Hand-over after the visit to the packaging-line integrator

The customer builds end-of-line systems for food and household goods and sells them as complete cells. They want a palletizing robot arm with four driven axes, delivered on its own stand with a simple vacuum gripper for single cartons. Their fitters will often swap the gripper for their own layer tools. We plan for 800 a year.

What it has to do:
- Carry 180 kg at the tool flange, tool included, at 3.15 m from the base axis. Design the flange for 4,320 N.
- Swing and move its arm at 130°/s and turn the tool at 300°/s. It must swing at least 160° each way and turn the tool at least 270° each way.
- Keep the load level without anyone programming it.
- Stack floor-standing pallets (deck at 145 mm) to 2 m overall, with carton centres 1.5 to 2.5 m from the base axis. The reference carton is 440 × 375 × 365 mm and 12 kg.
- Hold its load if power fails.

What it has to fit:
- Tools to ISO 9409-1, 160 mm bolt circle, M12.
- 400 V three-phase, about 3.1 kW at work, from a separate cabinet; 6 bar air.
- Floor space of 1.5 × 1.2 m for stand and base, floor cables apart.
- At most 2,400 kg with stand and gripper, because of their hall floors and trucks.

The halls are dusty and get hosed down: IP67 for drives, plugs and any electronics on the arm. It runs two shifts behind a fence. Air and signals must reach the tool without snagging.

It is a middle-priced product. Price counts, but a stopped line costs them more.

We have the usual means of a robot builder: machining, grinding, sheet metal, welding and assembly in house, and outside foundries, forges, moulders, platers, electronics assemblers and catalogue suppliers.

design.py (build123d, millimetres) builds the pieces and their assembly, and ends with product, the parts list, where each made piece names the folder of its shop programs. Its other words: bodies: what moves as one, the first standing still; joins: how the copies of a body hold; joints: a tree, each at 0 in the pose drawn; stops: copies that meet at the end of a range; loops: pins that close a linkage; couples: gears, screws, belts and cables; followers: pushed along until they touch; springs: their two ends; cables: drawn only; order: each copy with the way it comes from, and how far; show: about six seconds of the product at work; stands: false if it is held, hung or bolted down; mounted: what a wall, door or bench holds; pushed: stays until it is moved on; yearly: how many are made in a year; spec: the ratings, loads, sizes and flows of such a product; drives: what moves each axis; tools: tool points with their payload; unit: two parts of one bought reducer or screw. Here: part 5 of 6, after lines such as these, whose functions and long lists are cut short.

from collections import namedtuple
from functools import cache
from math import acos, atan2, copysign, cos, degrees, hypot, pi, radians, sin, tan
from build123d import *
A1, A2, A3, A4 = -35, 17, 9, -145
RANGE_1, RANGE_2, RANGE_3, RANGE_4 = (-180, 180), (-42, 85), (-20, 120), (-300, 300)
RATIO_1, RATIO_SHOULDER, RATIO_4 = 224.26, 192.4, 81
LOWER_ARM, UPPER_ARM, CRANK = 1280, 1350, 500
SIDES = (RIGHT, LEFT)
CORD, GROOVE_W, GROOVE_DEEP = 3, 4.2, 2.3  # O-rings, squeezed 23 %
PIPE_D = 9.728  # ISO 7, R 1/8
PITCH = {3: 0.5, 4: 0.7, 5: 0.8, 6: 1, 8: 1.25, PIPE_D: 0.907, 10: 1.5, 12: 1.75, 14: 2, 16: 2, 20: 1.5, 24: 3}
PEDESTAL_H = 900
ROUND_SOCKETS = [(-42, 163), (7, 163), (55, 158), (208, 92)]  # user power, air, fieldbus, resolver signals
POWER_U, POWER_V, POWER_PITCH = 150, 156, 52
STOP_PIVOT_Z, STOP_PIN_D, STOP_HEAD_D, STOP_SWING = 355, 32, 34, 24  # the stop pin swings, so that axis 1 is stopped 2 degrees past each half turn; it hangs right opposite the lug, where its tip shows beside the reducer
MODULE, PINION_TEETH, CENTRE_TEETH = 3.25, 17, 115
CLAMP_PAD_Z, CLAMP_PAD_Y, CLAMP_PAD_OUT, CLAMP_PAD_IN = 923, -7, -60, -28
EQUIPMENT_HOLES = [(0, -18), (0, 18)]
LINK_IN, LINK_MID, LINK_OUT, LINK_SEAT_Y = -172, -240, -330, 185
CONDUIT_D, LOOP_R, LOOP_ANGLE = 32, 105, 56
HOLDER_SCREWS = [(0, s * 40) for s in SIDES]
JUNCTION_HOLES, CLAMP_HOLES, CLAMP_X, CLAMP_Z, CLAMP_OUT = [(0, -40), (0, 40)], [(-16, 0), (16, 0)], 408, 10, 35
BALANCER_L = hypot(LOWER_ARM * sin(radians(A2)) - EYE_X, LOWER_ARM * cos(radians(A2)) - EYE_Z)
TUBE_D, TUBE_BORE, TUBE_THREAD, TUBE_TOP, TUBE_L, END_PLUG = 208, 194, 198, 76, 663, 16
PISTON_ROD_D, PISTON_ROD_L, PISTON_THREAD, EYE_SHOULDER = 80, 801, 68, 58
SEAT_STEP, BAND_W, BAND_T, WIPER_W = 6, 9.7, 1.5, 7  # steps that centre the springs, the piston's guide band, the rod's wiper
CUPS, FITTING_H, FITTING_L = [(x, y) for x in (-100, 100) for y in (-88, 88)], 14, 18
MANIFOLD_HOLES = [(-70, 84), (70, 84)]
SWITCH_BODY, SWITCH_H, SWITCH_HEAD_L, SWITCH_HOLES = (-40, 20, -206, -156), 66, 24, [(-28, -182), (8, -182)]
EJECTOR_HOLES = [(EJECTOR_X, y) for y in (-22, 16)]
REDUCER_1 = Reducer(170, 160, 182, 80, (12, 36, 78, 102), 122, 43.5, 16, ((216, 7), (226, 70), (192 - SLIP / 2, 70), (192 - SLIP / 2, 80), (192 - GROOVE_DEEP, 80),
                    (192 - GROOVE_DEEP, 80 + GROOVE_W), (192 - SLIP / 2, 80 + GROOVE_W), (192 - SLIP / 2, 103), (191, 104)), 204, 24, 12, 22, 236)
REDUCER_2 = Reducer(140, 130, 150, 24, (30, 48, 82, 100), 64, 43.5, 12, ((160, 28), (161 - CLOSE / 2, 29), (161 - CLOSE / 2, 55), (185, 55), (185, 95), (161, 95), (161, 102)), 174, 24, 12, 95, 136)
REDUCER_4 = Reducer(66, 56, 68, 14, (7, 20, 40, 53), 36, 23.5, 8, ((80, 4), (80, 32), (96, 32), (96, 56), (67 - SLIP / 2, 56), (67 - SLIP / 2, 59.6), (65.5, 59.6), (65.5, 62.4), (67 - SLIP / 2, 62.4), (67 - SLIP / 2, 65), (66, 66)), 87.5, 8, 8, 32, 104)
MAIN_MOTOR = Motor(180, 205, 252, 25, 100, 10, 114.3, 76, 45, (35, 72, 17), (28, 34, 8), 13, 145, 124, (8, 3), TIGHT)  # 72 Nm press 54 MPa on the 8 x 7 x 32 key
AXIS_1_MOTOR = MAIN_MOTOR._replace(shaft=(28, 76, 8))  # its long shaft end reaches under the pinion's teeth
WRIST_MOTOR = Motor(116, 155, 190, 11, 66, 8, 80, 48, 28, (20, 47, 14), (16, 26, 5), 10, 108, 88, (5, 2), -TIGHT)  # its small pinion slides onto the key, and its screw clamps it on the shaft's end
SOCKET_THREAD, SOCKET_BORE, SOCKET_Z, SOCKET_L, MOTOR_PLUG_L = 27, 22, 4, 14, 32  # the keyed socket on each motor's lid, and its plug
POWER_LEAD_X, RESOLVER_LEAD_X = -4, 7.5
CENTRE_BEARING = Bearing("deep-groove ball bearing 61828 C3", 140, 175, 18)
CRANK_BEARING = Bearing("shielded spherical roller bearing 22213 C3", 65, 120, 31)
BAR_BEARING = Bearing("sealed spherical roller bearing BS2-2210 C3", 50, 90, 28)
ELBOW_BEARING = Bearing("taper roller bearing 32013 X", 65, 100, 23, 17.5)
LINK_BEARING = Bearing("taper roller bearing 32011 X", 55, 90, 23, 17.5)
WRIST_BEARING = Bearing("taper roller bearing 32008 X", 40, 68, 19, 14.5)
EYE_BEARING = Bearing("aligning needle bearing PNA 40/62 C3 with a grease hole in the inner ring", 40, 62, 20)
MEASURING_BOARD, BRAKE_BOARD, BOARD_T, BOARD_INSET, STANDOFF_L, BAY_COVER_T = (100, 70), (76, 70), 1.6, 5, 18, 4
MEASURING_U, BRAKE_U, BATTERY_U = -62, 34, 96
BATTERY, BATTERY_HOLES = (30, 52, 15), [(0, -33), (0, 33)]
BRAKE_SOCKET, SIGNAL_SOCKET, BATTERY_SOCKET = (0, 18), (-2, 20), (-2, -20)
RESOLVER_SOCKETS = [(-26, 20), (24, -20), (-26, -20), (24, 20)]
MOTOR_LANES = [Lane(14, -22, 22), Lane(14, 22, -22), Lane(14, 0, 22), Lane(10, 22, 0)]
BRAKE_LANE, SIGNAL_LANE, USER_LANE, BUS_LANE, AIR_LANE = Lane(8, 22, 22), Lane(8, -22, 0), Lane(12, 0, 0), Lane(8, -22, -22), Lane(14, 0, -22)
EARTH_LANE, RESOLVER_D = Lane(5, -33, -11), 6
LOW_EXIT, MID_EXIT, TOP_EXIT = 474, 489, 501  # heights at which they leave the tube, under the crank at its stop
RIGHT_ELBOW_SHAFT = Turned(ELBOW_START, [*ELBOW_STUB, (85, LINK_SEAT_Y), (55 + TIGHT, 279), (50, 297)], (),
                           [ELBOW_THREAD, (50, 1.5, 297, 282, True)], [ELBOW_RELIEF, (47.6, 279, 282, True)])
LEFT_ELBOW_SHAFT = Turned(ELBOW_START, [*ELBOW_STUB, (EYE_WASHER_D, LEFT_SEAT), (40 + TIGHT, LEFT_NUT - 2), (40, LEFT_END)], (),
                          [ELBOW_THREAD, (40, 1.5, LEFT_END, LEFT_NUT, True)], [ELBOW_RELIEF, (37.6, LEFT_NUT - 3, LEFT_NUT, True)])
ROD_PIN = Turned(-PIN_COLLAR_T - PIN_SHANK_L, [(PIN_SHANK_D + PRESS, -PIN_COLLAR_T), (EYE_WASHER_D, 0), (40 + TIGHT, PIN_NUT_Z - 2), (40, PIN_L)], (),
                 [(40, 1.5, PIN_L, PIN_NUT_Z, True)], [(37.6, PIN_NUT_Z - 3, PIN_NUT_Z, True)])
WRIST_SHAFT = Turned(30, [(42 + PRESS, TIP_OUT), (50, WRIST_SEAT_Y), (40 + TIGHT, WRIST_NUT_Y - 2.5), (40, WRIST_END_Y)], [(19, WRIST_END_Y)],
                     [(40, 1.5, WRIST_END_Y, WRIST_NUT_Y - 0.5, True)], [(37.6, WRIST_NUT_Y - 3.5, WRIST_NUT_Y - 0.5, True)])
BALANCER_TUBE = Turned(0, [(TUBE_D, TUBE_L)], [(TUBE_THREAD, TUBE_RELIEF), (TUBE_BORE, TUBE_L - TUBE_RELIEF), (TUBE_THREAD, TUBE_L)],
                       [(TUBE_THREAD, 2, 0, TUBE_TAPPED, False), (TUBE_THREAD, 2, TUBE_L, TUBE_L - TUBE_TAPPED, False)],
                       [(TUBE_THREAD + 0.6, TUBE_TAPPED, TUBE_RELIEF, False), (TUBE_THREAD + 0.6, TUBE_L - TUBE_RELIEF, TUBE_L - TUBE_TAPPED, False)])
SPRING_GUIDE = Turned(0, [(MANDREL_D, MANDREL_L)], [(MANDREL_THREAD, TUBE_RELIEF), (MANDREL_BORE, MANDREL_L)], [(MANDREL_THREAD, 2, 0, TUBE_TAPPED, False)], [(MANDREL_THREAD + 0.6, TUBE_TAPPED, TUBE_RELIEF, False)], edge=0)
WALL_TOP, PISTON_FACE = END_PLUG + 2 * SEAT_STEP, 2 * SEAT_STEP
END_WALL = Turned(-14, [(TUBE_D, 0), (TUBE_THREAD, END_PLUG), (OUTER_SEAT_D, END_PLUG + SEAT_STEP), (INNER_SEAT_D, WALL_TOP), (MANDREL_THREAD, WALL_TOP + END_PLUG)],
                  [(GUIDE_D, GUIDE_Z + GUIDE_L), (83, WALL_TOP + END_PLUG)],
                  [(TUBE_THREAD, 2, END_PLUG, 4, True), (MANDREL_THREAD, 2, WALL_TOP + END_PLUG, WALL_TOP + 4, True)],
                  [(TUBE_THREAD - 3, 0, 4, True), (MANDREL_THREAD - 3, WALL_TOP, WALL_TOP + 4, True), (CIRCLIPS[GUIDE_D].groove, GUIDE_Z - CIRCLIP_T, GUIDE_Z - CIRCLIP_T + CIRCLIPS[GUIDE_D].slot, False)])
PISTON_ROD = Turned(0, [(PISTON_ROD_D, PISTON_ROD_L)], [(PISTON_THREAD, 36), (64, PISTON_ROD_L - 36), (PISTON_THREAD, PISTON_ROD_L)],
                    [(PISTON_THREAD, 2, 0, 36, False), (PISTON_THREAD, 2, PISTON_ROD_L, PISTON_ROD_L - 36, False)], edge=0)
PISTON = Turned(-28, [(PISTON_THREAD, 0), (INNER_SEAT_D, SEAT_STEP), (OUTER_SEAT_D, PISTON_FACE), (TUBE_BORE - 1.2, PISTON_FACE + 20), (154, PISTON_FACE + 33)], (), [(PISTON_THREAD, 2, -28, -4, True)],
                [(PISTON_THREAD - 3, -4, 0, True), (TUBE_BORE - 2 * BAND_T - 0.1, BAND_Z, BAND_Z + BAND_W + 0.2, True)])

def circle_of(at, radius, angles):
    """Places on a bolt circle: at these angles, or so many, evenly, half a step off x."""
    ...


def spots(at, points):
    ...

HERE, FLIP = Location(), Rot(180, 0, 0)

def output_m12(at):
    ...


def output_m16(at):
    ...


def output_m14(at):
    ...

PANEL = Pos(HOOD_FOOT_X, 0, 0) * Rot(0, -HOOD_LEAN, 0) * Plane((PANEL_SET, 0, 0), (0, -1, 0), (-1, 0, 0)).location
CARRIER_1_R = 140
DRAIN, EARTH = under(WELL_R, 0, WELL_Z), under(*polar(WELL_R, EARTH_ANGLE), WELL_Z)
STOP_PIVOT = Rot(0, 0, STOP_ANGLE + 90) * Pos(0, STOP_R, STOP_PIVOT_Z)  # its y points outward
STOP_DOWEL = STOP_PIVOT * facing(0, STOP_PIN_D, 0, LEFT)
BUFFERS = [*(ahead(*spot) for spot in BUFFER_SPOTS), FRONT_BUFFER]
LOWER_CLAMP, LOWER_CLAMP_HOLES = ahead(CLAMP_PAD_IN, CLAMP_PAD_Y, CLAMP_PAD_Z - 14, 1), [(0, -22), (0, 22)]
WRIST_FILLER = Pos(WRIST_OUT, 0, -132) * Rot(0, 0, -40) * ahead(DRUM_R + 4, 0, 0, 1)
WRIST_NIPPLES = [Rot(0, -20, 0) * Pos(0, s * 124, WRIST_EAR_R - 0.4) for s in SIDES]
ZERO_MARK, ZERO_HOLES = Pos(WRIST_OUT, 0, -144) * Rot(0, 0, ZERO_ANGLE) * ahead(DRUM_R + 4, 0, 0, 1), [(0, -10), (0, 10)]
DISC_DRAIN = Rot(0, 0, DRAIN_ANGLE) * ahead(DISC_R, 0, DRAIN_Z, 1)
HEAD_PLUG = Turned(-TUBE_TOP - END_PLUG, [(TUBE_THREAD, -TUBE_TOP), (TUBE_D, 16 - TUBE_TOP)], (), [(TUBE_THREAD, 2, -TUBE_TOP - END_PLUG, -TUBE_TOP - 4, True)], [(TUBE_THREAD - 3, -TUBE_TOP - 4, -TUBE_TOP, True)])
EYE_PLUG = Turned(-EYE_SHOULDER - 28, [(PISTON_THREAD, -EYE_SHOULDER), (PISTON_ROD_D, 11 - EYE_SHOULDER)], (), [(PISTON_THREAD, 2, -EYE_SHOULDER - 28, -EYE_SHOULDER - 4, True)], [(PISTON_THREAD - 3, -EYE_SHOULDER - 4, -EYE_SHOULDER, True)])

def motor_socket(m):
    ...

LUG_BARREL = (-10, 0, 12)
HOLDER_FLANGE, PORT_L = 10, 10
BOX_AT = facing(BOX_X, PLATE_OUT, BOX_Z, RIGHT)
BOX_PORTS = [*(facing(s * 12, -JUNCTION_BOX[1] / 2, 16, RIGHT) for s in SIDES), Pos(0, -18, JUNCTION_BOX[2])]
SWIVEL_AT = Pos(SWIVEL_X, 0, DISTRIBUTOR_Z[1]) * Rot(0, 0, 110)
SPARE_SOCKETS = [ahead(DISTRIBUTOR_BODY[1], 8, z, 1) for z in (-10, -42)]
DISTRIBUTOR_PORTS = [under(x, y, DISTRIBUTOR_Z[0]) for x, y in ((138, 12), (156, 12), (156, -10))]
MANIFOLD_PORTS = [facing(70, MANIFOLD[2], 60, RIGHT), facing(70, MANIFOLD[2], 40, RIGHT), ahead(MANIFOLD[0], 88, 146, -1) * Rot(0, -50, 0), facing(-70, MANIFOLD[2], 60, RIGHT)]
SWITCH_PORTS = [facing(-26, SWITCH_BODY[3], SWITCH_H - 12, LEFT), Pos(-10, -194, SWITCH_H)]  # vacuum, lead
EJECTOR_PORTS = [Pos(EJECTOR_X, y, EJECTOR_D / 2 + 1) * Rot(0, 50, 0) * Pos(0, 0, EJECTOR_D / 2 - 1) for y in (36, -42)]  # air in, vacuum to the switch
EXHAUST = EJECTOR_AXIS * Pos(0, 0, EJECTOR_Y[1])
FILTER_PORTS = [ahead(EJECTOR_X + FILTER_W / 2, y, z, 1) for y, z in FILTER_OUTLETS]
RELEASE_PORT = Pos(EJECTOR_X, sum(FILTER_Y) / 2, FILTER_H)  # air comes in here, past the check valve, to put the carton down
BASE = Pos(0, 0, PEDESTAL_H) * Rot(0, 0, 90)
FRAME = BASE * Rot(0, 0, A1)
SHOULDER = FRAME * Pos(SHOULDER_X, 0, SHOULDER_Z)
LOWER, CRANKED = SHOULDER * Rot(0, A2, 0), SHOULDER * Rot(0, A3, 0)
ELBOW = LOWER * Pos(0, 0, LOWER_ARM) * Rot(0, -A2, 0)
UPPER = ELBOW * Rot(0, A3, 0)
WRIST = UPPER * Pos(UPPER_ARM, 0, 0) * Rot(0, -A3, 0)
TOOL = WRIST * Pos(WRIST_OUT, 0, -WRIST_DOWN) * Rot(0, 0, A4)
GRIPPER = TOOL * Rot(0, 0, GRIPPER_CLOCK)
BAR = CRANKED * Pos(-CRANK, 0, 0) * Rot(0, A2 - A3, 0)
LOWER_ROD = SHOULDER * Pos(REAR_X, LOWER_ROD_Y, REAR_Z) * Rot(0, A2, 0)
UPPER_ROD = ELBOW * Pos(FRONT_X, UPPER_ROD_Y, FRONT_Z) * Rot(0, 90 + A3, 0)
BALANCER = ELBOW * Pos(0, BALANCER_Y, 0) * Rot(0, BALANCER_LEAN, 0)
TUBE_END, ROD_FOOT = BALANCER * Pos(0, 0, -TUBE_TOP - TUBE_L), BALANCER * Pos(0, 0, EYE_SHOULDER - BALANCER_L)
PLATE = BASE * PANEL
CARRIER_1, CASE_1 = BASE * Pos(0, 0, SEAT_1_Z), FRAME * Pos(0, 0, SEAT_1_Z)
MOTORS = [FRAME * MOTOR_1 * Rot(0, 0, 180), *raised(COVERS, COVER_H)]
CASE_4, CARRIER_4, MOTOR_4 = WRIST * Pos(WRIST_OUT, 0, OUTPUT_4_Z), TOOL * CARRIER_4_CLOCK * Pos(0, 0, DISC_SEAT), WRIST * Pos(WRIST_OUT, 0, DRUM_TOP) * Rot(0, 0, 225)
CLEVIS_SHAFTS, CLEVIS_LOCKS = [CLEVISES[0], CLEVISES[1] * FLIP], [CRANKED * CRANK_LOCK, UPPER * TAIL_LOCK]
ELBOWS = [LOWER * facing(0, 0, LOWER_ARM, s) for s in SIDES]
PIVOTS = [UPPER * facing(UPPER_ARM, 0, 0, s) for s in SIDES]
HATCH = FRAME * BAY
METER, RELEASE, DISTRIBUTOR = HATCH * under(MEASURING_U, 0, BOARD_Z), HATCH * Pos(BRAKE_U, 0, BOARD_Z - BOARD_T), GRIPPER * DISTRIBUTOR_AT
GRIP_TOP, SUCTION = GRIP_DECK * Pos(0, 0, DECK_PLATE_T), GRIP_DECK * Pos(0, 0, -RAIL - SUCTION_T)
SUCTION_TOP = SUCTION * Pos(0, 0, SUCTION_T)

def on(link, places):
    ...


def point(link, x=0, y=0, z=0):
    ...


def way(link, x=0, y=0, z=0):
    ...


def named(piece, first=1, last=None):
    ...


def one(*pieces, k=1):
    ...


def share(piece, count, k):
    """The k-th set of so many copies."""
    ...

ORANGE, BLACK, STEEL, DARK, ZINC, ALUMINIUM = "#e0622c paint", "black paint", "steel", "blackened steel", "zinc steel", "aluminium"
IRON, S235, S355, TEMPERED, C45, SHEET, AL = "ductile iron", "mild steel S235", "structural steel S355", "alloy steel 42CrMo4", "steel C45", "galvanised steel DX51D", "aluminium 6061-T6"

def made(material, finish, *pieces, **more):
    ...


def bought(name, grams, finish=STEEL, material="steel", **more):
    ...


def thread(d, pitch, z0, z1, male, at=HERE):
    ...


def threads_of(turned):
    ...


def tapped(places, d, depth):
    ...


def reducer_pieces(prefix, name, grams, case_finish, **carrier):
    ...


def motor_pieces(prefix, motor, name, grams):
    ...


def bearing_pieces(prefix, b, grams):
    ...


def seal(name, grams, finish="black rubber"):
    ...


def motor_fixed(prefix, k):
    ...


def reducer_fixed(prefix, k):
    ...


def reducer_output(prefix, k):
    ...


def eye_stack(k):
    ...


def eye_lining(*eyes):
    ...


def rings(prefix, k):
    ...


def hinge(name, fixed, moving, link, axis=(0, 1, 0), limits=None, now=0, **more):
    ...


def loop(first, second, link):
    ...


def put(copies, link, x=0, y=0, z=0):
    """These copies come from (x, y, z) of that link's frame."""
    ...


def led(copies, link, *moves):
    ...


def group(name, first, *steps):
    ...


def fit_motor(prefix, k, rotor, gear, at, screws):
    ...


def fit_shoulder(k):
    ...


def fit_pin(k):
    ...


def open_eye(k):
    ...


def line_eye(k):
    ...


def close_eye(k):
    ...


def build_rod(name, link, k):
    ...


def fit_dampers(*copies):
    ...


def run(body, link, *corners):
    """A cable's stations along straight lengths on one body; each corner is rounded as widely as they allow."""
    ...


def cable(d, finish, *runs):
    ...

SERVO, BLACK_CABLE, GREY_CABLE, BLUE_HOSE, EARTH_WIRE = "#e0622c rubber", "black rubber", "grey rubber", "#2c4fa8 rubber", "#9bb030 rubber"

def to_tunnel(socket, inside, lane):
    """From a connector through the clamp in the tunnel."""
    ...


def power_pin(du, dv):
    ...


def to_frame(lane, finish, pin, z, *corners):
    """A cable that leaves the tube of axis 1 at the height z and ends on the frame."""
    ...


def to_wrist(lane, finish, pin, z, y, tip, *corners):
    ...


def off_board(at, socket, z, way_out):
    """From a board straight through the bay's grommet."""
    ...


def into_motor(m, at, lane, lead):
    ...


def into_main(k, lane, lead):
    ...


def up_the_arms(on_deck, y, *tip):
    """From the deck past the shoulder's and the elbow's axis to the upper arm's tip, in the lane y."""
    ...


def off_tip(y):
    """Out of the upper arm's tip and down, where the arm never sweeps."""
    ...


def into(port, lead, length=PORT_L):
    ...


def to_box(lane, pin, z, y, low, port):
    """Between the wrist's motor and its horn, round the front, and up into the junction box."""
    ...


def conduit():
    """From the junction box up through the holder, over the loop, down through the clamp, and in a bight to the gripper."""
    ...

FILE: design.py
def on_gripper(d, finish, *corners):
    return cable(d, finish, run("tool", GRIPPER, *corners))


def to_cup(k, *corners):
    """A vacuum hose from the filter along the suction plate."""
    return cable(6, GREY_CABLE, run("tool", SUCTION_TOP, point(FILTER_PORTS[k], z=4), *corners, (CUPS[k][0] - FITTING_L + 4, CUPS[k][1], FITTING_H)))


def to_cabinet(d, finish, socket, hood, x, y):
    return cable(d, finish, run("base", BASE, point(PANEL, *socket, 10), point(PANEL, *socket, hood + 4 * d), (x, y, -230), (x, y + 15, d / 2 + 1 - PEDESTAL_H), (x, y + 300, d / 2 + 1 - PEDESTAL_H)))


FEEDS, VALVE_PORTS, SWITCH_ENDS, EJECTOR_ENDS = (on(GRIPPER.inverse() * at, ports) for at, ports in (
    (DISTRIBUTOR, DISTRIBUTOR_PORTS), (GRIP_TOP, MANIFOLD_PORTS), (GRIP_TOP, SWITCH_PORTS), (SUCTION_TOP, EJECTOR_PORTS)))
CABLES = [
    # floor cables and the air line
    to_cabinet(8, BLACK_CABLE, ROUND_SOCKETS[0], 55, -790, -48), to_cabinet(14, GREY_CABLE, ROUND_SOCKETS[1], 55, -812, -60), to_cabinet(9, GREY_CABLE, ROUND_SOCKETS[2], 55, -795, -66),
    to_cabinet(27, GREY_CABLE, (POWER_U, POWER_V), 70, -830, -80), to_cabinet(14, GREY_CABLE, ROUND_SOCKETS[3], 55, -800, -92),
    # earth wire, motor cables of axes 1 to 4, brake cable, signal cable
    cable(EARTH_LANE.d, EARTH_WIRE, run("base", BASE, *to_tunnel(*power_pin(0, 15), EARTH_LANE), point(EARTH * Pos(0, 0, 24), *LUG_BARREL), point(EARTH, *LUG_BARREL))),
    to_frame(MOTOR_LANES[0], SERVO, power_pin(-11, 11), MID_EXIT, (-10, 110, 496), (-10, 335, 518), (-115, 365, 545), *into_main(1, POWER_LEAD_X, 105)),
    to_frame(MOTOR_LANES[1], SERVO, power_pin(11, -11), LOW_EXIT, (262, -150, 490), (268, -315, 497), (294, -420, 452), (297, -560, 505), *into_main(2, POWER_LEAD_X, 110)),
    to_frame(MOTOR_LANES[2], SERVO, power_pin(-11, -11), LOW_EXIT, (-10, 130, 478), (-10, 350, 492), (300, 560, 500), *into_main(3, POWER_LEAD_X, 110)),
    to_wrist(MOTOR_LANES[3], BLACK_CABLE, power_pin(11, 11), LOW_EXIT, 15, [(1270, 15, 12)], *off_tip(15), (155, 76, -22), *into_motor(WRIST_MOTOR, WRIST.inverse() * MOTOR_4, POWER_LEAD_X, 105)),
    to_frame(BRAKE_LANE, BLACK_CABLE, power_pin(0, 0), LOW_EXIT, (250, 40, 480), *off_board(RELEASE, BRAKE_SOCKET, 0, -190)[::-1]),
    to_frame(SIGNAL_LANE, BLACK_CABLE, (ROUND_SOCKETS[3], 4), TOP_EXIT, (150, 30, TOP_EXIT), *off_board(METER, SIGNAL_SOCKET, BOARD_T, 200)[::-1]),
    # resolver cables of axes 1 to 4, battery lead
    cable(RESOLVER_D, SERVO, run("frame", FRAME, *off_board(METER, RESOLVER_SOCKETS[0], BOARD_T, 125), (40, 150, 530), (-12, 175, 530), (-10, 330, 530), (-122, 358, 552), *into_main(1, RESOLVER_LEAD_X, 95))),
    cable(RESOLVER_D, SERVO, run("frame", FRAME, *off_board(METER, RESOLVER_SOCKETS[1], BOARD_T, 150), (280, 0, 462), (280, -160, 490), (282, -315, 490), (304, -410, 432), (306, -562, 500), *into_main(2, RESOLVER_LEAD_X, 110))),
    cable(RESOLVER_D, SERVO, run("frame", FRAME, *off_board(METER, RESOLVER_SOCKETS[2], BOARD_T, 125), (40, 150, 504), (-12, 175, 504), (-10, 348, 504), (290, 556, 508), *into_main(3, RESOLVER_LEAD_X, 110))),
    cable(RESOLVER_D, BLACK_CABLE, up_the_arms([*off_board(METER, RESOLVER_SOCKETS[3], BOARD_T, 200), (170, -50, 510)], 23.5, (1270, 23.5, 12)),
          run("wrist", WRIST, *off_tip(23.5), (144, 80, -18), *into_motor(WRIST_MOTOR, WRIST.inverse() * MOTOR_4, RESOLVER_LEAD_X, 115))),
    cable(3, BLACK_CABLE, run("frame", METER, (BATTERY_U - MEASURING_U, 0, BOARD_T + BATTERY[2]), (BATTERY_U - MEASURING_U, 0, 35), (*BATTERY_SOCKET, 35), (*BATTERY_SOCKET, BOARD_T))),
    # user power, fieldbus and air, up to the junction box
    to_box(USER_LANE, (ROUND_SOCKETS[0], 4), MID_EXIT, -6, -52, BOX_PORTS[1]),
    to_box(BUS_LANE, (ROUND_SOCKETS[2], 4), TOP_EXIT, 5, -34, BOX_PORTS[0]),
    to_wrist(AIR_LANE, BLUE_HOSE, (ROUND_SOCKETS[1], 4), MID_EXIT, -20, [(1262, -20, 28), (1272, -19, -35)], (-82, -25, -90), (-70, -50, -170), (-30, -118, -222), (20, -207, -230), (70, -280, -165),
             (100, -297, -43), (110, -242, 100), (165, -135, 168), (290, -30, 208), *into(BOX_AT * BOX_PORTS[2], 75)),
    # air and signals to the gripper
    conduit(),
    # on the gripper: air hose and lead to the valves, the vacuum switch's lead, air to the ejector, vacuum to the switch, air to the filter, vacuum to the cups
    on_gripper(8, GREY_CABLE, *into(FEEDS[0], 70)[::-1], (70, -50, -160), *into(VALVE_PORTS[0], 60)),
    on_gripper(5, BLACK_CABLE, *into(FEEDS[1], 85)[::-1], (70, -55, -180), *into(VALVE_PORTS[1], 60)),
    on_gripper(5, BLACK_CABLE, *into(FEEDS[2], 34)[::-1], *into(SWITCH_ENDS[1], 44)),
    on_gripper(8, GREY_CABLE, *into(VALVE_PORTS[2], 45)[::-1], *into(EJECTOR_ENDS[0], 50)),
    on_gripper(6, GREY_CABLE, *into(EJECTOR_ENDS[1], 50)[::-1], *into(SWITCH_ENDS[0], 55)),
    on_gripper(6, GREY_CABLE, *into(VALVE_PORTS[3], 40)[::-1], *into(GRIPPER.inverse() * SUCTION_TOP * RELEASE_PORT, 50, 4)),
    to_cup(0), to_cup(1, (-140, -77, 14), (-140, 88, 14)), to_cup(2, (-140, -99, 14), (-110, -108, 14), (0, -108, 14), (45, -88, 14)),
    to_cup(3, (-140, -68, 24), (-140, 110, 24), (0, 110, 14), (45, 88, 14)),
]

RV_400, RV_450, RV_40 = "hollow cycloidal reducer RV-400C with centre gear, ratio 224.26", "cycloidal reducer RV-450E, ratio 192.4", "cycloidal reducer RV-40E, ratio 81"
MAIN_SERVO = "AC servo motor 400 V 5.5 kW, 1.1 Nm/A, 29 Nm rated at 1800 rpm, 72 Nm peak to 3000 rpm and 40 Nm at 5000 rpm, with 24 V brake, resolver and thermistor"
VALVES, SWITCH, EJECTOR = "valve terminal with manifold and fieldbus node, 24 V 6 W, without current open to the ejector and closed to the filter", "vacuum switch with display, 24 V 1 W", "multi-stage vacuum ejector with check valve, filter, release port and four outlets, 6 bar"
BOTH = (1, 2)
SCREWS = {"Tube screw": "6x20", "Connector screw": "4x16", "Axis 1 carrier screw": "16x70", "Axis 1 case screw": "12x70", "Motor screw": "10x40", "Shoulder case screw": "12x60",
          "Hub screw M12": "12x50", "Hub screw M16": "16x60", "Cover screw": "8x35", "Board screw": "3x8", "Earth screw": "6x10", "Ejector screw": "6x30", "Distributor screw": "6x20",
          "Wrist case screw": "8x40", "Wrist motor screw": "8x25", "Mark screw": "4x8", "Disc screw": "14x25", "Bracket screw": "8x20", "Tool screw": "12x35", "Post screw": "8x25",
          "Rail screw": "8x30", "Suction plate screw": "8x40", "Valve screw": "6x25", "Harness screw": "8x20", "Base clamp screw": "8x20", "Lower clamp screw": "8x45",
          "Upper clamp screw": "8x30", "Main pinion screw": "8x25", "Wrist pinion screw": "5x16", "Elbow flange screw": "10x35", "Clevis lock screw": "10x16"}
O_RINGS = {"Tube": 115, "Spacer": 64, "Base": REDUCER_1.seal, "Frame": 379, "Hub": REDUCER_2.seal, "Cover": 380, "Disc rim": REDUCER_4.seal, "Main flange": MAIN_MOTOR.seal, "Wrist flange": WRIST_MOTOR.seal}
STANDARD = {"Base bolt": "ISO4017 M24x140", "Base washer": "ISO7089 M24", "Tube washer": "ISO7089 M6", "Pin screw": "ISO10642 M12x40", "Damper screw": "ISO10642 M8x25", "Buffer screw": "ISO10642 M6x20",
            "Bottom screw": "ISO7380 M6x12", "Bay screw": "ISO7380 M6x12", "Plate screw": "ISO7380 M6x12",
            "Clamp screw": "ISO7380 M6x16", "Holder screw": "ISO7380 M6x20", "Connector screw nut": "ISO10511 M4", "Shaft lock screw": "ISO4026 M10x20", "Unloading plug": "ISO4026 M12x12", "Tool dowel": "ISO2338 12x24",
            "Wrist O-ring": "ORING 131x2", "Disc O-ring": "ORING 15.5x1.5", **{f"{place} O-ring": f"ORING {bore}x{CORD}" for place, bore in O_RINGS.items()},
            **{piece: f"ISO4762 M{size}" for piece, size in SCREWS.items()}}
PAINTED_OVER = ("Cover screw", "Motor screw", "Bay screw", "Wrist case screw", "Wrist motor screw", "Shaft lock screw", "Buffer screw", "Lower clamp screw", "Upper clamp screw", "Elbow flange screw", "Clevis lock screw")
PLUG_THREAD = [thread(SOCKET_THREAD, 1, SOCKET_Z + 2, SOCKET_L, False)]

product = {
    "name": "Four-axis palletizing robot, 180 kg at 3.15 m, on a pedestal with a vacuum gripper",
    "yearly": 800,
    "pieces": {
        **made(S355, BLACK, "Pedestal top", "Bolt pad"),
        **made(S235, BLACK, "Pedestal leg", "Pedestal foot", "Gusset"),
        **made(IRON, ORANGE, "Base", "Frame", "Reducer cover", "Lower arm", "Crank", "Upper arm", "Parallel rod", "Elbow link", "Wrist housing"),
        **made("cast steel", ORANGE, "Rod eye"),
        **made(IRON, ORANGE, "Balancer head", threads=threads_of(HEAD_PLUG)),
        **made(IRON, ORANGE, "Balancer eye", threads=threads_of(EYE_PLUG)),
        **made(S355, ORANGE, "Lower rod", "Upper rod"),
        **made(S355, ORANGE, "Balancer tube", threads=threads_of(BALANCER_TUBE)),

        **made(S355, ORANGE, "Piston rod", threads=threads_of(PISTON_ROD)),  # its colour is a PTFE sliding coat, not paint
        **made(C45, ORANGE, "End wall", threads=threads_of(END_WALL)),
        **made(C45, DARK, "Piston", threads=threads_of(PISTON)),
        **made("phosphor bronze", "bronze", "Guide ring"),
        **made("spring steel", BLACK, "Outer spring", "Inner spring"),
        # 42CrMo4 comes as quenched and tempered bar
        **made(TEMPERED, ORANGE, "Right elbow shaft", threads=threads_of(RIGHT_ELBOW_SHAFT)),
        **made(TEMPERED, ORANGE, "Left elbow shaft", threads=threads_of(LEFT_ELBOW_SHAFT)),
        **made(TEMPERED, ORANGE, "Rod pin", threads=threads_of(ROD_PIN)),
        **made(TEMPERED, DARK, "Wrist shaft", threads=threads_of(WRIST_SHAFT)),
        **made(TEMPERED, ORANGE, "Clevis shaft", "Stop pin"),
        **made(TEMPERED, DARK, "Crank journal", "Tool disc"),
        **made(C45, DARK, "Guide sleeve", "Crank spacer", "Elbow spacer", "Elbow shield", "Elbow support", "Link support", "Cup ring", "Thrust washer", "Cover washer", "Pin ring"),
        **made(C45, ORANGE, "Mark pin", "Support washer"),
        **made(C45, DARK, "Cable tube"),  # the seal's track is induction-hardened and plunge-ground
        **made("acetal (POM)", "white plastic", "Spring guide", threads=threads_of(SPRING_GUIDE)),
        **made(SHEET, ZINC, "Bottom plate", "Connector plate", "Blank plate"),
        **made(S235, ORANGE, "Bay cover", "Button guard", "Zero mark"),
        **made(S235, ZINC, "Hose mast", "Box bracket"),
        **made("foam", "black rubber", "Sealing strip", "Bay gasket"),  # closed-cell NBR
        **made("FR4", "green plastic", "Measuring board", "Brake board"),
        **made(AL, ALUMINIUM, "Gripper adapter", "Gripper deck", "Gripper rail", "Suction plate"),
        **made("aluminium 6063-T6", ALUMINIUM, "Gripper post"),
        **{piece: {"bought": name, **({"finish": ORANGE} if piece in PAINTED_OVER else {})} for piece, name in STANDARD.items()},
        "Clevis lock washer": bought("large washer ISO 7093 M10", 12, ORANGE),
        "Harness clamp": bought("cable clamp with rubber insert, 60 x 20", 110, "black plastic", "PA6"),  # clamps and grommet open to take the harness; each is drawn in one, without inserts
        "Base cable clamp": bought("split strain relief clamp for ten cables", 240, "black plastic", "PA6"),
        "Lower cable clamp": bought("upright cable clamp with rubber insert, 60 x 20", 230, ALUMINIUM, "aluminium", threads=tapped(spots(HERE, LOWER_CLAMP_HOLES), 8, 20)),
        "Upper cable clamp": bought("side-mounted cable clamp with rubber insert, 60 x 20", 230, ALUMINIUM, "aluminium", threads=tapped(spots(HERE, EQUIPMENT_HOLES), 8, 20)),
        "Bay grommet": seal("split cable grommet for six cables", 140), "Button boot": seal("sealing boot for an 8 mm hole", 1),
        "Earth lug": bought("angled earth lug M6, serrated, for 6 mm2", 4, ZINC, "copper"),
        "Stop dowel": bought("hardened pull dowel ISO 8735 12 x 60", 50),
        "Standoff": bought("blind self-clinching standoff M3 x 18", 2, ZINC, threads=[thread(3, PITCH[3], STANDOFF_L, STANDOFF_L - 9.5, False)]),  # it holds by its clinched head, which is not drawn
        **reducer_pieces("Axis 1", RV_400, (36000, 30000, 4200, 5200, 1200), ORANGE, threads=tapped(circle_of(HERE, CARRIER_1_R, 18), 16, 30)),
        **reducer_pieces("Shoulder", RV_450, (27000, 18000, 2300, 4600, 950), STEEL, threads=tapped(output_m12(HERE), 12, 24) + tapped(output_m16(HERE), 16, 34)),
        **reducer_pieces("Wrist", RV_40, (3200, 3900, 400, 550, 160), ORANGE, threads=tapped(output_m14(HERE), 14, 19.5)),
        "Centre gear": bought(RV_400, 17000), "Centre gear foot bearing": bought(RV_400, 900), "Axis 1 pinion": bought(RV_400, 1000),
        "Shoulder pinion": bought(RV_450, 320), "Wrist pinion": bought(RV_40, 140),
        **motor_pieces("Main", MAIN_MOTOR, MAIN_SERVO, (6000, 1100, 8000, 5200, 290, 15, 4200, 300)),
        "Axis 1 motor rotor": bought(MAIN_SERVO, 5400, threads=tapped([Pos(0, 0, -AXIS_1_MOTOR.shaft[1])], 8, 20)),  # the same motor, ordered with the long shaft end
        **motor_pieces("Wrist", WRIST_MOTOR, "AC servo motor 400 V 1.5 kW, 6.4 Nm rated, 16 Nm peak, to 5000 rpm, with 24 V brake, resolver and thermistor", (1800, 350, 2100, 1300, 110, 8, 1300, 140)),
        "Main motor plug": bought("keyed hybrid motor plug M27, IP67, 630 V 30 A, 75 A peak", 110, ORANGE, "zinc", threads=PLUG_THREAD),
        "Wrist motor plug": bought("keyed hybrid motor plug M27, IP67, 630 V 15 A", 100, ORANGE, "zinc", threads=PLUG_THREAD),
        **bearing_pieces("Centre", CENTRE_BEARING, 900), **bearing_pieces("Crank", CRANK_BEARING, 1550), **bearing_pieces("Rod", BAR_BEARING, 700),
        **bearing_pieces("Elbow", ELBOW_BEARING, 630), **bearing_pieces("Link", LINK_BEARING, 560), **bearing_pieces("Wrist", WRIST_BEARING, 280), **bearing_pieces("Eye", EYE_BEARING, 240),
        "Tube seal": seal("shaft seal with dust lip 120 x 150 x 12", 120), "Output seal": seal("shaft seal 280 x 322 x 15", 480), "Elbow seal": seal("shaft seal 80 x 100 x 7", 35),
        "Link seal": seal("shaft seal 85 x 100 x 9", 35), "Wrist seal": seal("shaft seal with dust lip 50 x 68 x 8", 25),
        "Inner eye seal": seal("sealing ring 45 x 55 x 4", 6), "Outer eye seal": seal("sealing ring 45 x 62 x 5", 12), "Rod wiper": seal("rod wiper seal 80 x 90 x 7", 20),
        "Guide band": bought("split piston guide band, PTFE with bronze, 9.7 x 1.5, for a 194 bore", 27, "bronze", "PTFE", flexible=True),
        "Grease nipple": bought("flush grease nipple DIN 3405 M6", 2, ORANGE, threads=[thread(6, 1, 0, -6, True)]),
        "Ear cap": seal("sealing cap 120 x 12", 90), "Journal cap": seal("sealing cap 35 x 8", 10), "Link cap": seal("sealing cap 90 x 10", 55, ORANGE),
        "Wrist cap": seal("sealing cap 68 x 8", 30, ORANGE), "Shaft cap": seal("sealing cap 19 x 6", 3),
        "Lock nut KM8": bought("lock nut KM8, M40 x 1.5", 85, ORANGE, threads=[thread(40, 1.5, 0, 9, False)]),
        "Lock nut KM10": bought("lock nut KM10, M50 x 1.5", 150, threads=[thread(50, 1.5, 0, 11, False)]),
        "Lock nut KM12": bought("lock nut KM12, M60 x 2", 175, threads=[thread(60, 2, 0, 11, False)]),
        "Wrist circlip": bought("circlip DIN 472 68 x 2.5", 22, DARK, "spring steel", flexible=True),
        **{f"{place} circlip": bought("circlip DIN 472 90 x 3", 31, DARK, "spring steel", flexible=True) for place in ("Rod", "Link")},
        "Guide circlip": bought("circlip DIN 472 100 x 3", 42, DARK, "spring steel", flexible=True),
        "Oil plug": bought("magnetic oil plug M20 x 1.5 with seal", 45, ORANGE, threads=[thread(20, 1.5, 0, -12, True)]),
        "Disc drain plug": bought("magnetic taper plug DIN 906 R 1/8", 4, ZINC, threads=[thread(PIPE_D, PITCH[PIPE_D], 0, -8, True)]),
        "Breather": bought("breather plug R 1/8 with a water-repellent sintered disc", 8, "brass", "brass", threads=[thread(PIPE_D, PITCH[PIPE_D], 0, -7, True)]),
        "Eye thrust washer": bought("polymer thrust washer ISO 6525, 48 x 74 x 2", 7, "grey plastic", "acetal (POM)"),
        "Drain coupling": bought("magnetic drain plug M20 x 1.5 with quick coupling", 150, DARK, threads=[thread(20, 1.5, 0, -12, True)]),
        "Damper": bought("polyurethane stop damper, 92 Shore A, on a steel sole, 64 x 32 x 42", 190, ORANGE, "TPU"), "Buffer": seal("rubber buffer on a steel sole, 36 x 18", 40, ORANGE),
        "User connector": bought("round bulkhead connector M22 with plug, 250 V 5 A", 70, "black plastic", "PA6", threads=[thread(22, 1.5, 0, -14, True)]),
        "Signal connector": bought("round bulkhead connector M22 with plug, 12 poles, 50 V 1 A", 90, ZINC, "zinc", threads=[thread(22, 1.5, 0, -14, True)]),
        "Air fitting": bought("bulkhead air fitting M22 x 1.5, 16 bar", 110, ZINC, threads=[thread(22, 1.5, 0, -14, True)]),
        "Connector nut": bought("bulkhead nut M22 x 1.5", 12, ZINC, threads=[thread(22, 1.5, 0, 6, False)]),
        "Power connector": bought("heavy-duty motor power connector with hood, 500 V 40 A, 80 A peak", 420, BLACK, "aluminium"),
        "Battery": bought("lithium battery pack 7.2 V, primary, with protection and lead", 70, "black plastic", "ABS"),
        "Battery clip": bought("spring clip holder 30 x 52", 9, "black plastic", "PA6"),
        "Conduit holder": bought("round flanged conduit holder with trumpet bore for 32 mm", 330, ALUMINIUM, "aluminium", threads=tapped(spots(HERE, HOLDER_SCREWS), 6, HOLDER_FLANGE)),
        "Conduit clamp": bought("conduit clamp for 32 mm", 180, ALUMINIUM, "aluminium", threads=tapped(spots(HERE, CLAMP_HOLES), 6, 15)),
        "Junction box": bought("junction box for user power and signals, with air bulkhead", 350, "light grey paint", "aluminium", threads=tapped(spots(HERE, JUNCTION_HOLES), 6, 15)),
        "Valve terminal": bought(VALVES, 1200, "black plastic", "PA6"),
        "Valve manifold": bought(VALVES, 1500, "grey paint", "aluminium", threads=tapped(spots(HERE, MANIFOLD_HOLES), 6, 15)),
        "Vacuum switch": bought(SWITCH, 370, "grey paint", "aluminium", threads=tapped(spots(HERE, SWITCH_HOLES), 6, 15)),
        "Switch display": bought(SWITCH, 80, "black plastic", "PA6"),
        "Distributor": bought("sensor and valve distributor box, 24 V 4 A, with air bulkhead and mounting foot", 320, "light grey paint", "aluminium",
                              threads=[thread(CONDUIT_D, 1.5, 0, -14, False, SWIVEL_AT), *(thread(12, 1, 0, -10, False, at) for at in SPARE_SOCKETS)]),
        "Conduit elbow": bought("swivel elbow fitting M32 x 1.5 for corrugated conduit", 70, "black plastic", "PA6", threads=[thread(CONDUIT_D, 1.5, 0, -11, True)]),
        "Socket cap": bought("screw cap for an M12 x 1 socket", 6, "black plastic", "PA6", threads=[thread(12, 1, 0, -7, True)]),
        "Ejector": bought(EJECTOR, 120, "#3d7a4a paint", "aluminium", threads=tapped(spots(HERE, EJECTOR_HOLES), 6, 12) + [thread(12, PITCH[12], 0, -11, False, EXHAUST)]),
        "Ejector silencer": bought("exhaust silencer M12", 12, "dark grey plastic", "PA6", threads=[thread(12, PITCH[12], 0, -8, True)]),
        "Vacuum filter": bought(EJECTOR, 50, "white plastic", "PA6"),
        "Suction cup": bought("bellows suction cup 78 with M12 stud", 60, "black rubber", "rubber NBR", threads=[thread(12, 1.75, 0, 8, True)]),
        "Push-in fitting": bought("swivel elbow push-in fitting M12 for 6 mm hose", 20, ZINC, "brass", threads=[thread(12, 1.75, 0, -8, True)]),
        "Carton": bought("filled carton", 12000, "#a58a5a paint", "card", prop=True),
    },
    "bodies": {
        "base": ["Base-1"],
        "frame": ["Frame-1", "Frame O-ring-1", "Stop dowel-1", *named("Main motor plug", 1, 3), *named("Main flange O-ring", 1, 3), "Tube seal-1", "Harness clamp-1", "Centre bearing outer-1", *reducer_fixed("Axis 1", 1), *named("Axis 1 case screw", 1, 24), *named("Oil plug", 1, 6),
                  *(c for k in (1, 2, 3) for c in motor_fixed("Main", k)), *named("Motor screw", 1, 12), *named("Shoulder case screw", 1, 48), *named("Cover screw", 1, 32),
                  *(c for k in BOTH for c in reducer_fixed("Shoulder", k) + one("Output seal", "Cover O-ring", "Reducer cover", "Drain coupling", "Harness screw", k=k)),
                  *one("Bay cover", "Button guard", "Bay gasket", "Bay grommet", "Measuring board", "Brake board", "Battery clip", "Battery"), *named("Bay screw", 1, 4), *named("Button boot", 1, 4),
                  *named("Standoff", 1, 10), *named("Board screw", 1, 10), *eye_stack(1), *eye_stack(5)],
        "stop pin": ["Stop pin-1"],
        "centre gear": ["Centre gear-1", "Centre bearing inner-1"],
        "rotor 1": ["Axis 1 motor rotor-1", "Axis 1 pinion-1", "Main pinion screw-1"],
        "rotor 2": ["Main motor rotor-1", "Shoulder pinion-1", "Main pinion screw-2"],
        "rotor 3": ["Main motor rotor-2", "Shoulder pinion-2", "Main pinion screw-3"],
        "lower arm": [*one("Lower arm", "Ear cap", "Right elbow shaft", "Left elbow shaft", "Lock nut KM10", "Hub O-ring", "Lower cable clamp"), *reducer_output("Shoulder", 1), *share("Hub screw M12", 21, 1), *share("Hub screw M16", 3, 1),
                      *(c for k in BOTH for c in one("Crank bearing outer", "Damper", "Shaft lock screw", "Elbow bearing inner", "Elbow spacer", "Spacer O-ring", "Elbow shield", "Lock nut KM12", "Link bearing inner", k=k)),
                      *named("Damper screw", 1, 4), *named("Buffer", 1, 3), *named("Buffer screw", 1, 3), *named("Lower clamp screw", 1, 2), *named("Elbow flange screw", 1, 12), *eye_stack(6)],
        "crank": [*one("Crank", "Crank journal", "Journal cap", "Clevis shaft", "Clevis lock washer", "Clevis lock screw", "Rod bearing inner", "Thrust washer", "Cover washer"), *reducer_output("Shoulder", 2), *share("Hub screw M12", 21, 2),
                  *share("Hub screw M16", 3, 2), *named("Crank bearing inner", 1, 2), *named("Crank spacer", 1, 2), *named("Damper", 3, 4), *named("Damper screw", 5, 8), "Hub O-ring-2"],
        "parallel rod": ["Parallel rod-1", *named("Rod bearing outer", 1, 2), *named("Rod circlip", 1, 4)],
        "upper arm": ["Upper arm-1", "Upper cable clamp-1", *one("Clevis shaft", "Clevis lock washer", "Clevis lock screw", "Rod bearing inner", "Thrust washer", "Cover washer", k=2), *named("Wrist bearing inner", 1, 4), *named("Lock nut KM8", 7, 8),
                      *(c for k in BOTH for c in one("Elbow bearing outer", "Elbow support", "Elbow seal", "Wrist shaft", "Shaft cap", "Upper clamp screw", k=k))],
        "link": [*one("Elbow link", "Link circlip", "Link seal", "Link cap"), *named("Link support", 1, 2), *named("Link bearing outer", 1, 2), *eye_stack(2), *eye_stack(3)],
        "lower rod": ["Lower rod-1", *named("Rod eye", 1, 2), *eye_lining(1, 2)],
        "upper rod": ["Upper rod-1", *named("Rod eye", 3, 4), *eye_lining(3, 4)],
        "balancer": [*one("Balancer head", "Unloading plug", "Breather", "Spring guide", "Balancer tube", "End wall", "Guide ring", "Rod wiper", "Guide circlip", "Outer spring", "Inner spring"), *eye_lining(6)],
        "piston": [*one("Piston rod", "Piston", "Guide band", "Balancer eye"), *eye_lining(5)],
        "wrist": [*one("Wrist housing", "Wrist motor plug", "Wrist O-ring", "Wrist flange O-ring", "Zero mark", "Hose mast", "Box bracket", "Conduit holder", "Conduit clamp", "Junction box"), *reducer_fixed("Wrist", 1), *motor_fixed("Wrist", 1), *eye_stack(4),
                  *(c for k in BOTH for c in one("Wrist circlip", "Wrist seal", "Wrist cap", "Mark screw", "Holder screw", k=k)), *named("Wrist bearing outer", 1, 4), *named("Cup ring", 1, 4), *named("Wrist case screw", 1, 8),
                  *named("Wrist motor screw", 1, 4), "Oil plug-7", *named("Grease nipple", 7, 8), *named("Bracket screw", 1, 4), *named("Clamp screw", 1, 4)],
        "rotor 4": ["Wrist motor rotor-1", "Wrist pinion-1", "Wrist pinion screw-1"],
        "tool": [*one("Tool disc", "Disc drain plug", "Disc rim O-ring", "Gripper adapter", "Tool dowel", "Gripper post", "Gripper deck", "Suction plate", "Carton"), *reducer_output("Wrist", 1),
                 *one("Valve terminal", "Valve manifold", "Vacuum switch", "Switch display", "Ejector", "Ejector silencer", "Vacuum filter", "Distributor", "Conduit elbow"),
                 *(c for k in BOTH for c in one("Ejector screw", "Distributor screw", "Socket cap", k=k)),
                 *(c for piece in ("Disc O-ring", "Disc screw", "Tool screw") for c in named(piece, 1, 6)),
                 *named("Post screw", 1, 8), *named("Gripper rail", 1, 2), *(c for piece in ("Valve screw", "Rail screw", "Suction plate screw", "Suction cup", "Push-in fitting") for c in named(piece, 1, 4))],
    },
    "joins": [
        # Locking and sealing compound goes on screws, lock nuts, oil plugs and the balancer's threads; it is not listed
        # MAG fillet welds, with a throat of 10 on the stand's legs and gussets
        *([f"Pedestal leg-{k}", other, "weld"] for k in range(1, 5) for other in ("Pedestal top-1", f"Pedestal foot-{k}", *share("Gusset", 2, k))),
        *([plate, "Pedestal top-1", "weld"] for plate in named("Gusset", 1, 8) + named("Bolt pad", 1, 4)),
        *([eye, rod, "weld"] for k, rod in zip(BOTH, one("Lower rod", "Upper rod")) for eye in share("Rod eye", 2, k)),
        ["Button guard-1", "Bay cover-1", "weld"],
        ["Battery-1", "Battery clip-1", "clamp"],
        ["Bay gasket-1", "Frame-1", "glue"],  # self-adhesive
        *([a, b, "press"] for a, b in (
            ("Stop dowel-1", "Frame-1"), ("Mark pin-1", "Base-1"), ("Tube seal-1", "Frame-1"), ("Centre bearing inner-1", "Centre gear-1"),
            ("Axis 1 pinion-1", "Axis 1 motor rotor-1"), *zip(named("Shoulder pinion", 1, 2), named("Main motor rotor", 1, 2)),
            ("Bay grommet-1", "Frame-1"), ("Crank journal-1", "Crank-1"), ("Ear cap-1", "Lower arm-1"),
            ("Journal cap-1", "Crank journal-1"), ("Clevis shaft-1", "Crank-1"), ("Clevis shaft-2", "Upper arm-1"), ("Guide ring-1", "End wall-1"), ("Rod wiper-1", "Guide ring-1"), ("Tool dowel-1", "Gripper adapter-1"),
            *((c, "Elbow link-1") for c in named("Link support", 1, 2) + one("Link seal", "Link cap")), *((c, "Bay cover-1") for c in named("Standoff", 1, 10) + named("Button boot", 1, 4)),
            *zip(named("Rod pin", 1, 5), one("Frame", "Elbow link", "Elbow link", "Wrist housing", "Frame")),
            *zip(named("Eye bearing inner", 1, 6), named("Rod pin", 1, 5) + ["Left elbow shaft-1"]),
            *((c, eye) for k, eye in enumerate(named("Rod eye", 1, 4) + one("Balancer eye", "Balancer head"), 1) for c in eye_lining(k)),
            *((c, "Wrist housing-1") for c in named("Wrist bearing outer", 1, 4) + named("Wrist seal", 1, 2) + named("Wrist cap", 1, 2)),
            *(pair for k, shaft in zip(BOTH, one("Right elbow shaft", "Left elbow shaft")) for pair in (
                (f"Guide sleeve-{k}", "Pedestal top-1"), (f"Output seal-{k}", "Frame-1"),
                (f"Crank bearing outer-{k}", "Lower arm-1"), (f"Crank bearing inner-{k}", "Crank journal-1"), (shaft, "Lower arm-1"), (f"Elbow bearing inner-{k}", shaft), (f"Spacer O-ring-{k}", shaft),
                (f"Elbow bearing outer-{k}", "Upper arm-1"), (f"Elbow support-{k}", "Upper arm-1"), (f"Elbow seal-{k}", "Upper arm-1"),
                (f"Rod bearing outer-{k}", "Parallel rod-1"), (f"Rod bearing inner-{k}", f"Clevis shaft-{k}"), (f"Link bearing outer-{k}", "Elbow link-1"),
                (f"Link bearing inner-{k}", "Right elbow shaft-1"), (f"Wrist shaft-{k}", "Upper arm-1"), (f"Shaft cap-{k}", f"Wrist shaft-{k}"),
                *((c, f"Wrist shaft-{k}") for c in share("Wrist bearing inner", 2, k)))))),
    ],
    "joints": [
        hinge("axis 1", "base", "frame", CASE_1, (0, 0, 1), RANGE_1, A1),
        hinge("stop pin", "frame", "stop pin", FRAME * STOP_PIVOT, limits=(-STOP_SWING, STOP_SWING)),
        # The ranges are the controller's, and axes 2 and 3 may differ by 70 degrees at most. Dampers stop both axes both ways, 1 degree further.
        # Each takes 0.4 kJ, the loaded arm at 55 degrees a second; a blow at full speed spends a damper, as it does the stop pin of axis 1, and they are then renewed.
        hinge("axis 2", "frame", "lower arm", SHOULDER, limits=RANGE_2, now=A2, after={"axis 3": 20 - A3}),
        hinge("axis 3", "frame", "crank", SHOULDER, limits=RANGE_3, now=A3, after={"axis 2": 50 - A2}),
        hinge("elbow", "lower arm", "upper arm", ELBOW),
        hinge("parallel rod foot", "crank", "parallel rod", BAR),
        hinge("link pivot", "lower arm", "link", ELBOW * Pos(0, LINK_MID)),
        hinge("lower rod foot", "frame", "lower rod", LOWER_ROD),
        hinge("upper rod foot", "link", "upper rod", UPPER_ROD),
        hinge("wrist pivot", "upper arm", "wrist", WRIST),
        hinge("axis 4", "wrist", "tool", CASE_4, (0, 0, 1), RANGE_4, A4),
        hinge("balancer top", "lower arm", "balancer", BALANCER),
        {"name": "balancer stroke", "type": "slide", "on": "balancer", "moves": "piston", "at": point(TUBE_END), "axis": way(BALANCER, z=-1), "range": [-10, 260]},
        hinge("centre gear", "frame", "centre gear", CASE_1, (0, 0, 1)),
        *(hinge(f"rotor {k}", "frame", f"rotor {k}", at, (0, 0, 1)) for k, at in enumerate(MOTORS, 1)),
        hinge("rotor 4", "wrist", "rotor 4", MOTOR_4, (0, 0, 1)),
    ],
    "stops": [{"joint": "stop pin", "at": s * STOP_SWING, "between": ["Stop pin-1", "Frame-1"]} for s in SIDES],
    "followers": [{"joint": "stop pin", "between": ["Stop pin-1", "Base-1"], "pushed": True}],  # its weight brings it back when it leaves the lug
    "loops": [loop("parallel rod", "upper arm", BAR * Pos(0, 0, LOWER_ARM)), loop("lower rod", "link", LOWER_ROD * Pos(0, 0, LOWER_ARM)),
              loop("upper rod", "wrist", UPPER_ROD * Pos(0, 0, UPPER_ARM)), loop("piston", "frame", BALANCER * Pos(0, 0, -BALANCER_L))],
    "couples": [
        {"follows": "centre gear", "drive": "axis 1", "ratio": RATIO_1 * PINION_TEETH / CENTRE_TEETH, "between": ["Centre gear-1", "Axis 1 reducer crank-1"], "unit": True},
        {"follows": "rotor 1", "drive": "centre gear", "ratio": -CENTRE_TEETH / PINION_TEETH, "between": ["Axis 1 pinion-1", "Centre gear-1"]},
        {"follows": "rotor 2", "drive": "axis 2", "ratio": -RATIO_SHOULDER, "between": ["Shoulder pinion-1", "Shoulder reducer crank-1"], "unit": True},
        {"follows": "rotor 3", "drive": "axis 3", "ratio": RATIO_SHOULDER, "between": ["Shoulder pinion-2", "Shoulder reducer crank-4"], "unit": True},
        {"follows": "rotor 4", "drive": "axis 4", "ratio": RATIO_4, "between": ["Wrist pinion-1", "Wrist reducer crank-1"], "unit": True},
    ],
    "springs": [{"copy": copy, "from": ["balancer", point(TUBE_END, z=END_PLUG + step)], "to": ["piston", point(ROD_FOOT, z=PISTON_ROD_L + PISTON_FACE - step)]}
                for copy, step in (("Outer spring-1", 0), ("Inner spring-1", SEAT_STEP))],
    # With 180 kg on the disc, weight asks 3.4 kNm of axis 3 and 8.2 kNm of axis 2, of which the balancer leaves 4.1 at most. Motor torque times ratio, less 20 % loss, covers each rating.
    # Top speed is 4860 rpm on axis 1 and 4170 on axes 2 and 3, at 323 and 277 V of back-EMF; lifting 4.1 kNm there takes 27 of the 40 Nm that the motor has for a move.
    # The rated torque holds over a cycle, whose mean speed stays under 1800 rpm.
    # The robot has no guards of its own: it works behind a fence whose gate is in the stop circuit.
    "drives": [
        {"joint": "axis 1", "by": ["Main motor stator-1", "Axis 1 motor rotor-1"], "rated": 3900, "peak": 9800, "speed": 130, "brake": True},
        {"joint": "axis 2", "by": ["Main motor stator-2", "Main motor rotor-1"], "rated": 4400, "peak": 11000, "speed": 130, "brake": True},
        {"joint": "axis 3", "by": ["Main motor stator-3", "Main motor rotor-2"], "rated": 4400, "peak": 11000, "speed": 130, "brake": True},
        {"joint": "axis 4", "by": ["Wrist motor stator-1", "Wrist motor rotor-1"], "rated": 400, "peak": 1000, "speed": 300, "brake": True},
    ],
    "tools": [{"on": "Tool disc-1", "at": point(TOOL), "payload_kg": 180}],
    # Supply, all from the cabinet, which fuses each rail and whose two-channel stop circuit cuts motor power and lets the brakes close:
    #   motor power, 400 V three-phase, 26 A rated and 65 A peak on axes 1 to 3 (4 mm2), 4.5 and 12 A on axis 4: power connector, one cable to each motor's plug
    #   earth: power connector, earth wire, its own screw in the base; a core of each motor's cable earths that motor, and with it frame and wrist
    #   brakes, 24 V, 1 A each (0.5 on axis 4), through both stop contactors: power connector, brake cable, brake board (5 A fuse, a 33 V clamp on each coil), back to the connector, two cores of each motor's cable
    #   brake release by hand, 24 V, live only while the cabinet's key switch is turned: a core of its own to the brake board's four guarded buttons
    #   thermistors: two more cores of each motor's cable, power connector
    #   measuring, 24 V 0.1 A and the serial line: signal connector, signal cable, measuring board, one resolver cable to each motor's plug
    #   standby, 7.2 V 0.15 mA: the board sleeps and wakes ten times a second to count the turns, for 16000 hours on its 2.4 Ah battery
    #   gripper, 24 V 0.5 A and fieldbus: user connectors, user cables, junction box, cable in the conduit, distributor, valve terminal and vacuum switch
    #   air, 6 bar: fitting, blue hose, junction box, hose in the conduit, distributor, valve, ejector; its vacuum goes to the switch, and through the filter to the four cups
    #   without current the ejector's valve is open and the release valve closed; the ejector's check valve keeps the vacuum if the air fails too
    "cables": CABLES,
    "order": [
        {"put": named("Pedestal foot", 1, 4)}, put(named("Pedestal leg", 1, 4), BASE, z=50), put(named("Gusset", 1, 8), BASE, z=200),
        group("top", "Pedestal top-1", put(named("Bolt pad", 1, 4), BASE, z=-30)), put("@top", BASE, z=50),
        put(named("Guide sleeve", 1, 2), BASE, z=40), put("Base-1", BASE, z=60), put(named("Base washer", 1, 8), BASE, z=150), put(named("Base bolt", 1, 8), BASE, z=280),
        put("Mark pin-1", BASE, z=60), put("Drain coupling-3", BASE, z=-170),
        group("turntable", reducer_fixed("Axis 1", 1) + reducer_output("Axis 1", 1) + one("Centre gear", "Centre gear foot bearing"), put(rings("Centre", 1), FRAME, z=40),
              put("Base O-ring-1", FRAME, z=-20), put("Frame O-ring-1", FRAME, z=140), put("Frame-1", FRAME, z=160), put(named("Axis 1 case screw", 1, 24), FRAME, z=-100)),
        group("cable tube", "Cable tube-1", put("Tube O-ring-1", BASE, z=350)),
        put("@turntable", BASE, z=100), put(named("Axis 1 carrier screw", 1, 18), BASE, z=-300), put("@cable tube", BASE, z=-520), put(named("Tube washer", 1, 4), BASE, z=-170),
        put(named("Tube screw", 1, 4), BASE, z=-170), put("Harness clamp-1", FRAME, z=30), put(named("Harness screw", 1, 2), FRAME, z=100),
        put("Stop pin-1", FRAME, z=-90), put("Stop dowel-1", FRAME * STOP_DOWEL, z=70), *fit_pin(1), *fit_pin(5),
        put("Tube seal-1", FRAME, z=40), put(named("Oil plug", 1, 2), FRAME, z=30), *fit_motor("Main", 1, "Axis 1 motor rotor-1", "Axis 1 pinion-1", MOTORS[0], share("Motor screw", 4, 1)),
        group("crank", "Crank-1", *(put(copies, LOWER, y=-100) for copies in ("Crank journal-1", "Crank spacer-2", rings("Crank", 2), "Crank spacer-1", rings("Crank", 1), "Journal cap-1")), *fit_dampers(3, 4)),
        group("lower arm", "Lower arm-1", put("Ear cap-1", LOWER, y=120), *fit_dampers(1, 2),
              *(put(f"{piece}-{k}", at, z=40) for k, at in enumerate(on(LOWER, BUFFERS), 1) for piece in ("Buffer", "Buffer screw")),
              led("Lower cable clamp-1", LOWER, (14, -CLAMP_PAD_Y, 0), (0, 0, 460)), put(named("Lower clamp screw", 1, 2), LOWER, x=-60), put("@crank", LOWER, y=280)),
        put("@lower arm", FRAME, 660, 0, 600), *fit_shoulder(1), *fit_shoulder(2),
        *(group(f"spacer {k}", f"Elbow spacer-{k}", put(f"Spacer O-ring-{k}", ELBOWS[k - 1], z=20)) for k in BOTH),
        group("upper arm", "Upper arm-1", led("Upper cable clamp-1", UPPER, (0, -5, 0), (130, 0, -15), (0, 160, 0)), put(named("Upper clamp screw", 1, 2), UPPER, y=40),
              *(put(copies, ELBOWS[k - 1], z=70) for k in BOTH for copies in (f"Elbow support-{k}", rings("Elbow", k), f"Elbow seal-{k}", f"@spacer {k}"))),
        put("@upper arm", LOWER, z=200), put("Right elbow shaft-1", LOWER, y=-130), put("Left elbow shaft-1", LOWER, y=130), *(put(share("Elbow flange screw", 6, k), ELBOWS[k - 1], z=50) for k in BOTH),
        put(named("Shaft lock screw", 1, 2), LOWER, x=-40),
        *(led(f"{piece}-{k}", UPPER, (0, -s * 30, 0), (-250, 0, -150)) for k, s in zip(BOTH, SIDES) for piece in ("Elbow shield", "Lock nut KM12")),
        group("parallel rod", "Parallel rod-1", *(put(copies, BAR, y=70) for k in BOTH for copies in (f"Rod circlip-{2 * k - 1}", rings("Rod", k), f"Rod circlip-{2 * k}")),
              put(named("Thrust washer", 1, 2), BAR, y=40), put(named("Cover washer", 1, 2), BAR, y=-40)),
        put("@parallel rod", UPPER, -200, 0, 20), *(put(copy, CLEVIS_SHAFTS[k - 1], z=165) for k in BOTH for copy in one("Clevis shaft", "Clevis lock washer", "Clevis lock screw", k=k)),
        group("wrist reducer", reducer_fixed("Wrist", 1) + reducer_output("Wrist", 1), put("Wrist O-ring-1", WRIST, z=20)),
        group("wrist", "Wrist housing-1", put("@wrist reducer", WRIST, z=-40), put(named("Wrist case screw", 1, 8), WRIST, z=-80), put([*named("Disc O-ring", 1, 6), "Disc rim O-ring-1"], WRIST, z=-20),
              put("Tool disc-1", WRIST, z=-30), put(named("Disc screw", 1, 6), WRIST, z=-60), put("Disc drain plug-1", TOOL * DISC_DRAIN, z=20),
              *fit_motor("Wrist", 1, "Wrist motor rotor-1", "Wrist pinion-1", MOTOR_4, named("Wrist motor screw", 1, 4)),
              put("Oil plug-7", WRIST * WRIST_FILLER, z=20), put("Zero mark-1", WRIST * ZERO_MARK, z=20), put(named("Mark screw", 1, 2), WRIST * ZERO_MARK, z=20)),
        put("@wrist", WRIST, x=200), put(named("Grease nipple", 7, 8), WRIST * WRIST_NIPPLES[0], z=20),
        *(put(copies, PIVOTS[k - 1], z=120) for k in BOTH for copies in (f"Wrist shaft-{k}", f"Wrist seal-{k}", rings("Wrist", 2 * k - 1), f"Cup ring-{2 * k - 1}", f"Wrist circlip-{k}", f"Cup ring-{2 * k}", rings("Wrist", 2 * k),
                                                                        f"Lock nut KM8-{k + 6}", f"Shaft cap-{k}", f"Wrist cap-{k}")),
        *fit_pin(4), *open_eye(4), build_rod("Upper rod", UPPER_ROD, 3), put("@upper rod", FRAME, y=-60), *close_eye(4),
        group("link", "Elbow link-1", put("Link circlip-1", FRAME, y=80), put("Link support-1", FRAME, y=80), put("Link support-2", FRAME, y=-100), put(rings("Link", 1), FRAME, y=60), put("Link seal-1", FRAME, y=30), *fit_pin(2), *fit_pin(3), *open_eye(2), *open_eye(3)),

        put("@link", FRAME, y=-150), put(rings("Link", 2), FRAME, y=-80), put("Lock nut KM10-1", FRAME, y=-60), put("Link cap-1", FRAME, y=-30), *close_eye(3),
        *open_eye(1), build_rod("Lower rod", LOWER_ROD, 1), put("@lower rod", FRAME, y=-60), *close_eye(1), *close_eye(2),
        # a guarded puller on the rod's thread holds the springs down while the head goes on; the unloading screw then sets the eyes to their pins
        group("piston", "Piston rod-1", put("Piston-1", BALANCER, z=50), put("Guide band-1", BALANCER, z=30)),
        group("balancer", "End wall-1", put("Guide ring-1", BALANCER, z=-50), put("Rod wiper-1", BALANCER, z=-20), put("Guide circlip-1", BALANCER, z=-20), put("Spring guide-1", BALANCER, z=30), put("Balancer tube-1", BALANCER, z=340),
              put("Outer spring-1", BALANCER, z=690), put("Inner spring-1", BALANCER, z=690), put("@piston", BALANCER, z=890), put("Balancer head-1", BALANCER, z=40),
              put("Balancer eye-1", BALANCER, z=-40), *line_eye(5), *line_eye(6), put(one("Unloading plug", "Breather"), BALANCER, z=30)),
        *open_eye(5), *open_eye(6), put("@balancer", FRAME, y=70), *close_eye(5), *close_eye(6),
        # the harness is threaded in here, its clamps are closed, and the motors are plugged in
        *(put(f"Main motor plug-{k}", at * motor_socket(MAIN_MOTOR), z=20) for k, at in enumerate(MOTORS, 1)), put("Wrist motor plug-1", MOTOR_4 * motor_socket(WRIST_MOTOR), z=20),
        group("boards", "Bay cover-1", put("Button guard-1", HATCH, z=20), put(named("Standoff", 1, 10), HATCH, z=30), put(named("Button boot", 1, 4), HATCH, z=20),
              put(one("Measuring board", "Brake board", "Battery clip"), HATCH, z=-20), put(named("Board screw", 1, 10), HATCH, z=-20), put("Battery-1", HATCH, z=-30)),
        put("Bay grommet-1", HATCH, z=120), put("Bay gasket-1", HATCH, z=20), put("@boards", HATCH, z=60), put(named("Bay screw", 1, 4), HATCH, z=30),
        put(one("Earth lug", "Base cable clamp"), BASE, z=-170), put(["Earth screw-1", *named("Base clamp screw", 1, 2)], BASE, z=-170),
        put("Bottom plate-1", BASE, z=-80), put(named("Bottom screw", 1, 6), BASE, z=-80),
        group("connectors", "Connector plate-1", put([*named("User connector", 1, 2), *one("Air fitting", "Signal connector", "Power connector")], PLATE, z=30),
              put(named("Connector nut", 1, 4), PLATE, z=-30), put(named("Connector screw", 1, 4), PLATE, z=80), put(named("Connector screw nut", 1, 4), PLATE, z=-30)),
        put("Sealing strip-1", PLATE, z=40), put("@connectors", PLATE, z=60), put("Blank plate-1", PLATE, z=40), put(named("Plate screw", 1, 10), PLATE, z=40),
        group("mast", "Hose mast-1", put("Conduit holder-1", WRIST, z=20), put(named("Holder screw", 1, 2), WRIST, z=-30)),
        put("@mast", WRIST, y=20), put(named("Bracket screw", 1, 2), WRIST, y=30),
        group("junction", "Box bracket-1", put("Junction box-1", WRIST, y=-40), put(named("Clamp screw", 1, 2), WRIST, y=30), put("Conduit clamp-1", WRIST, y=20), put(named("Clamp screw", 3, 4), WRIST, y=-30)),
        put("@junction", WRIST, y=60), put(named("Bracket screw", 3, 4), WRIST, y=30),
        group("distributor", "Distributor-1", put("Conduit elbow-1", DISTRIBUTOR, z=20), put(named("Socket cap", 1, 2), DISTRIBUTOR, x=20)),
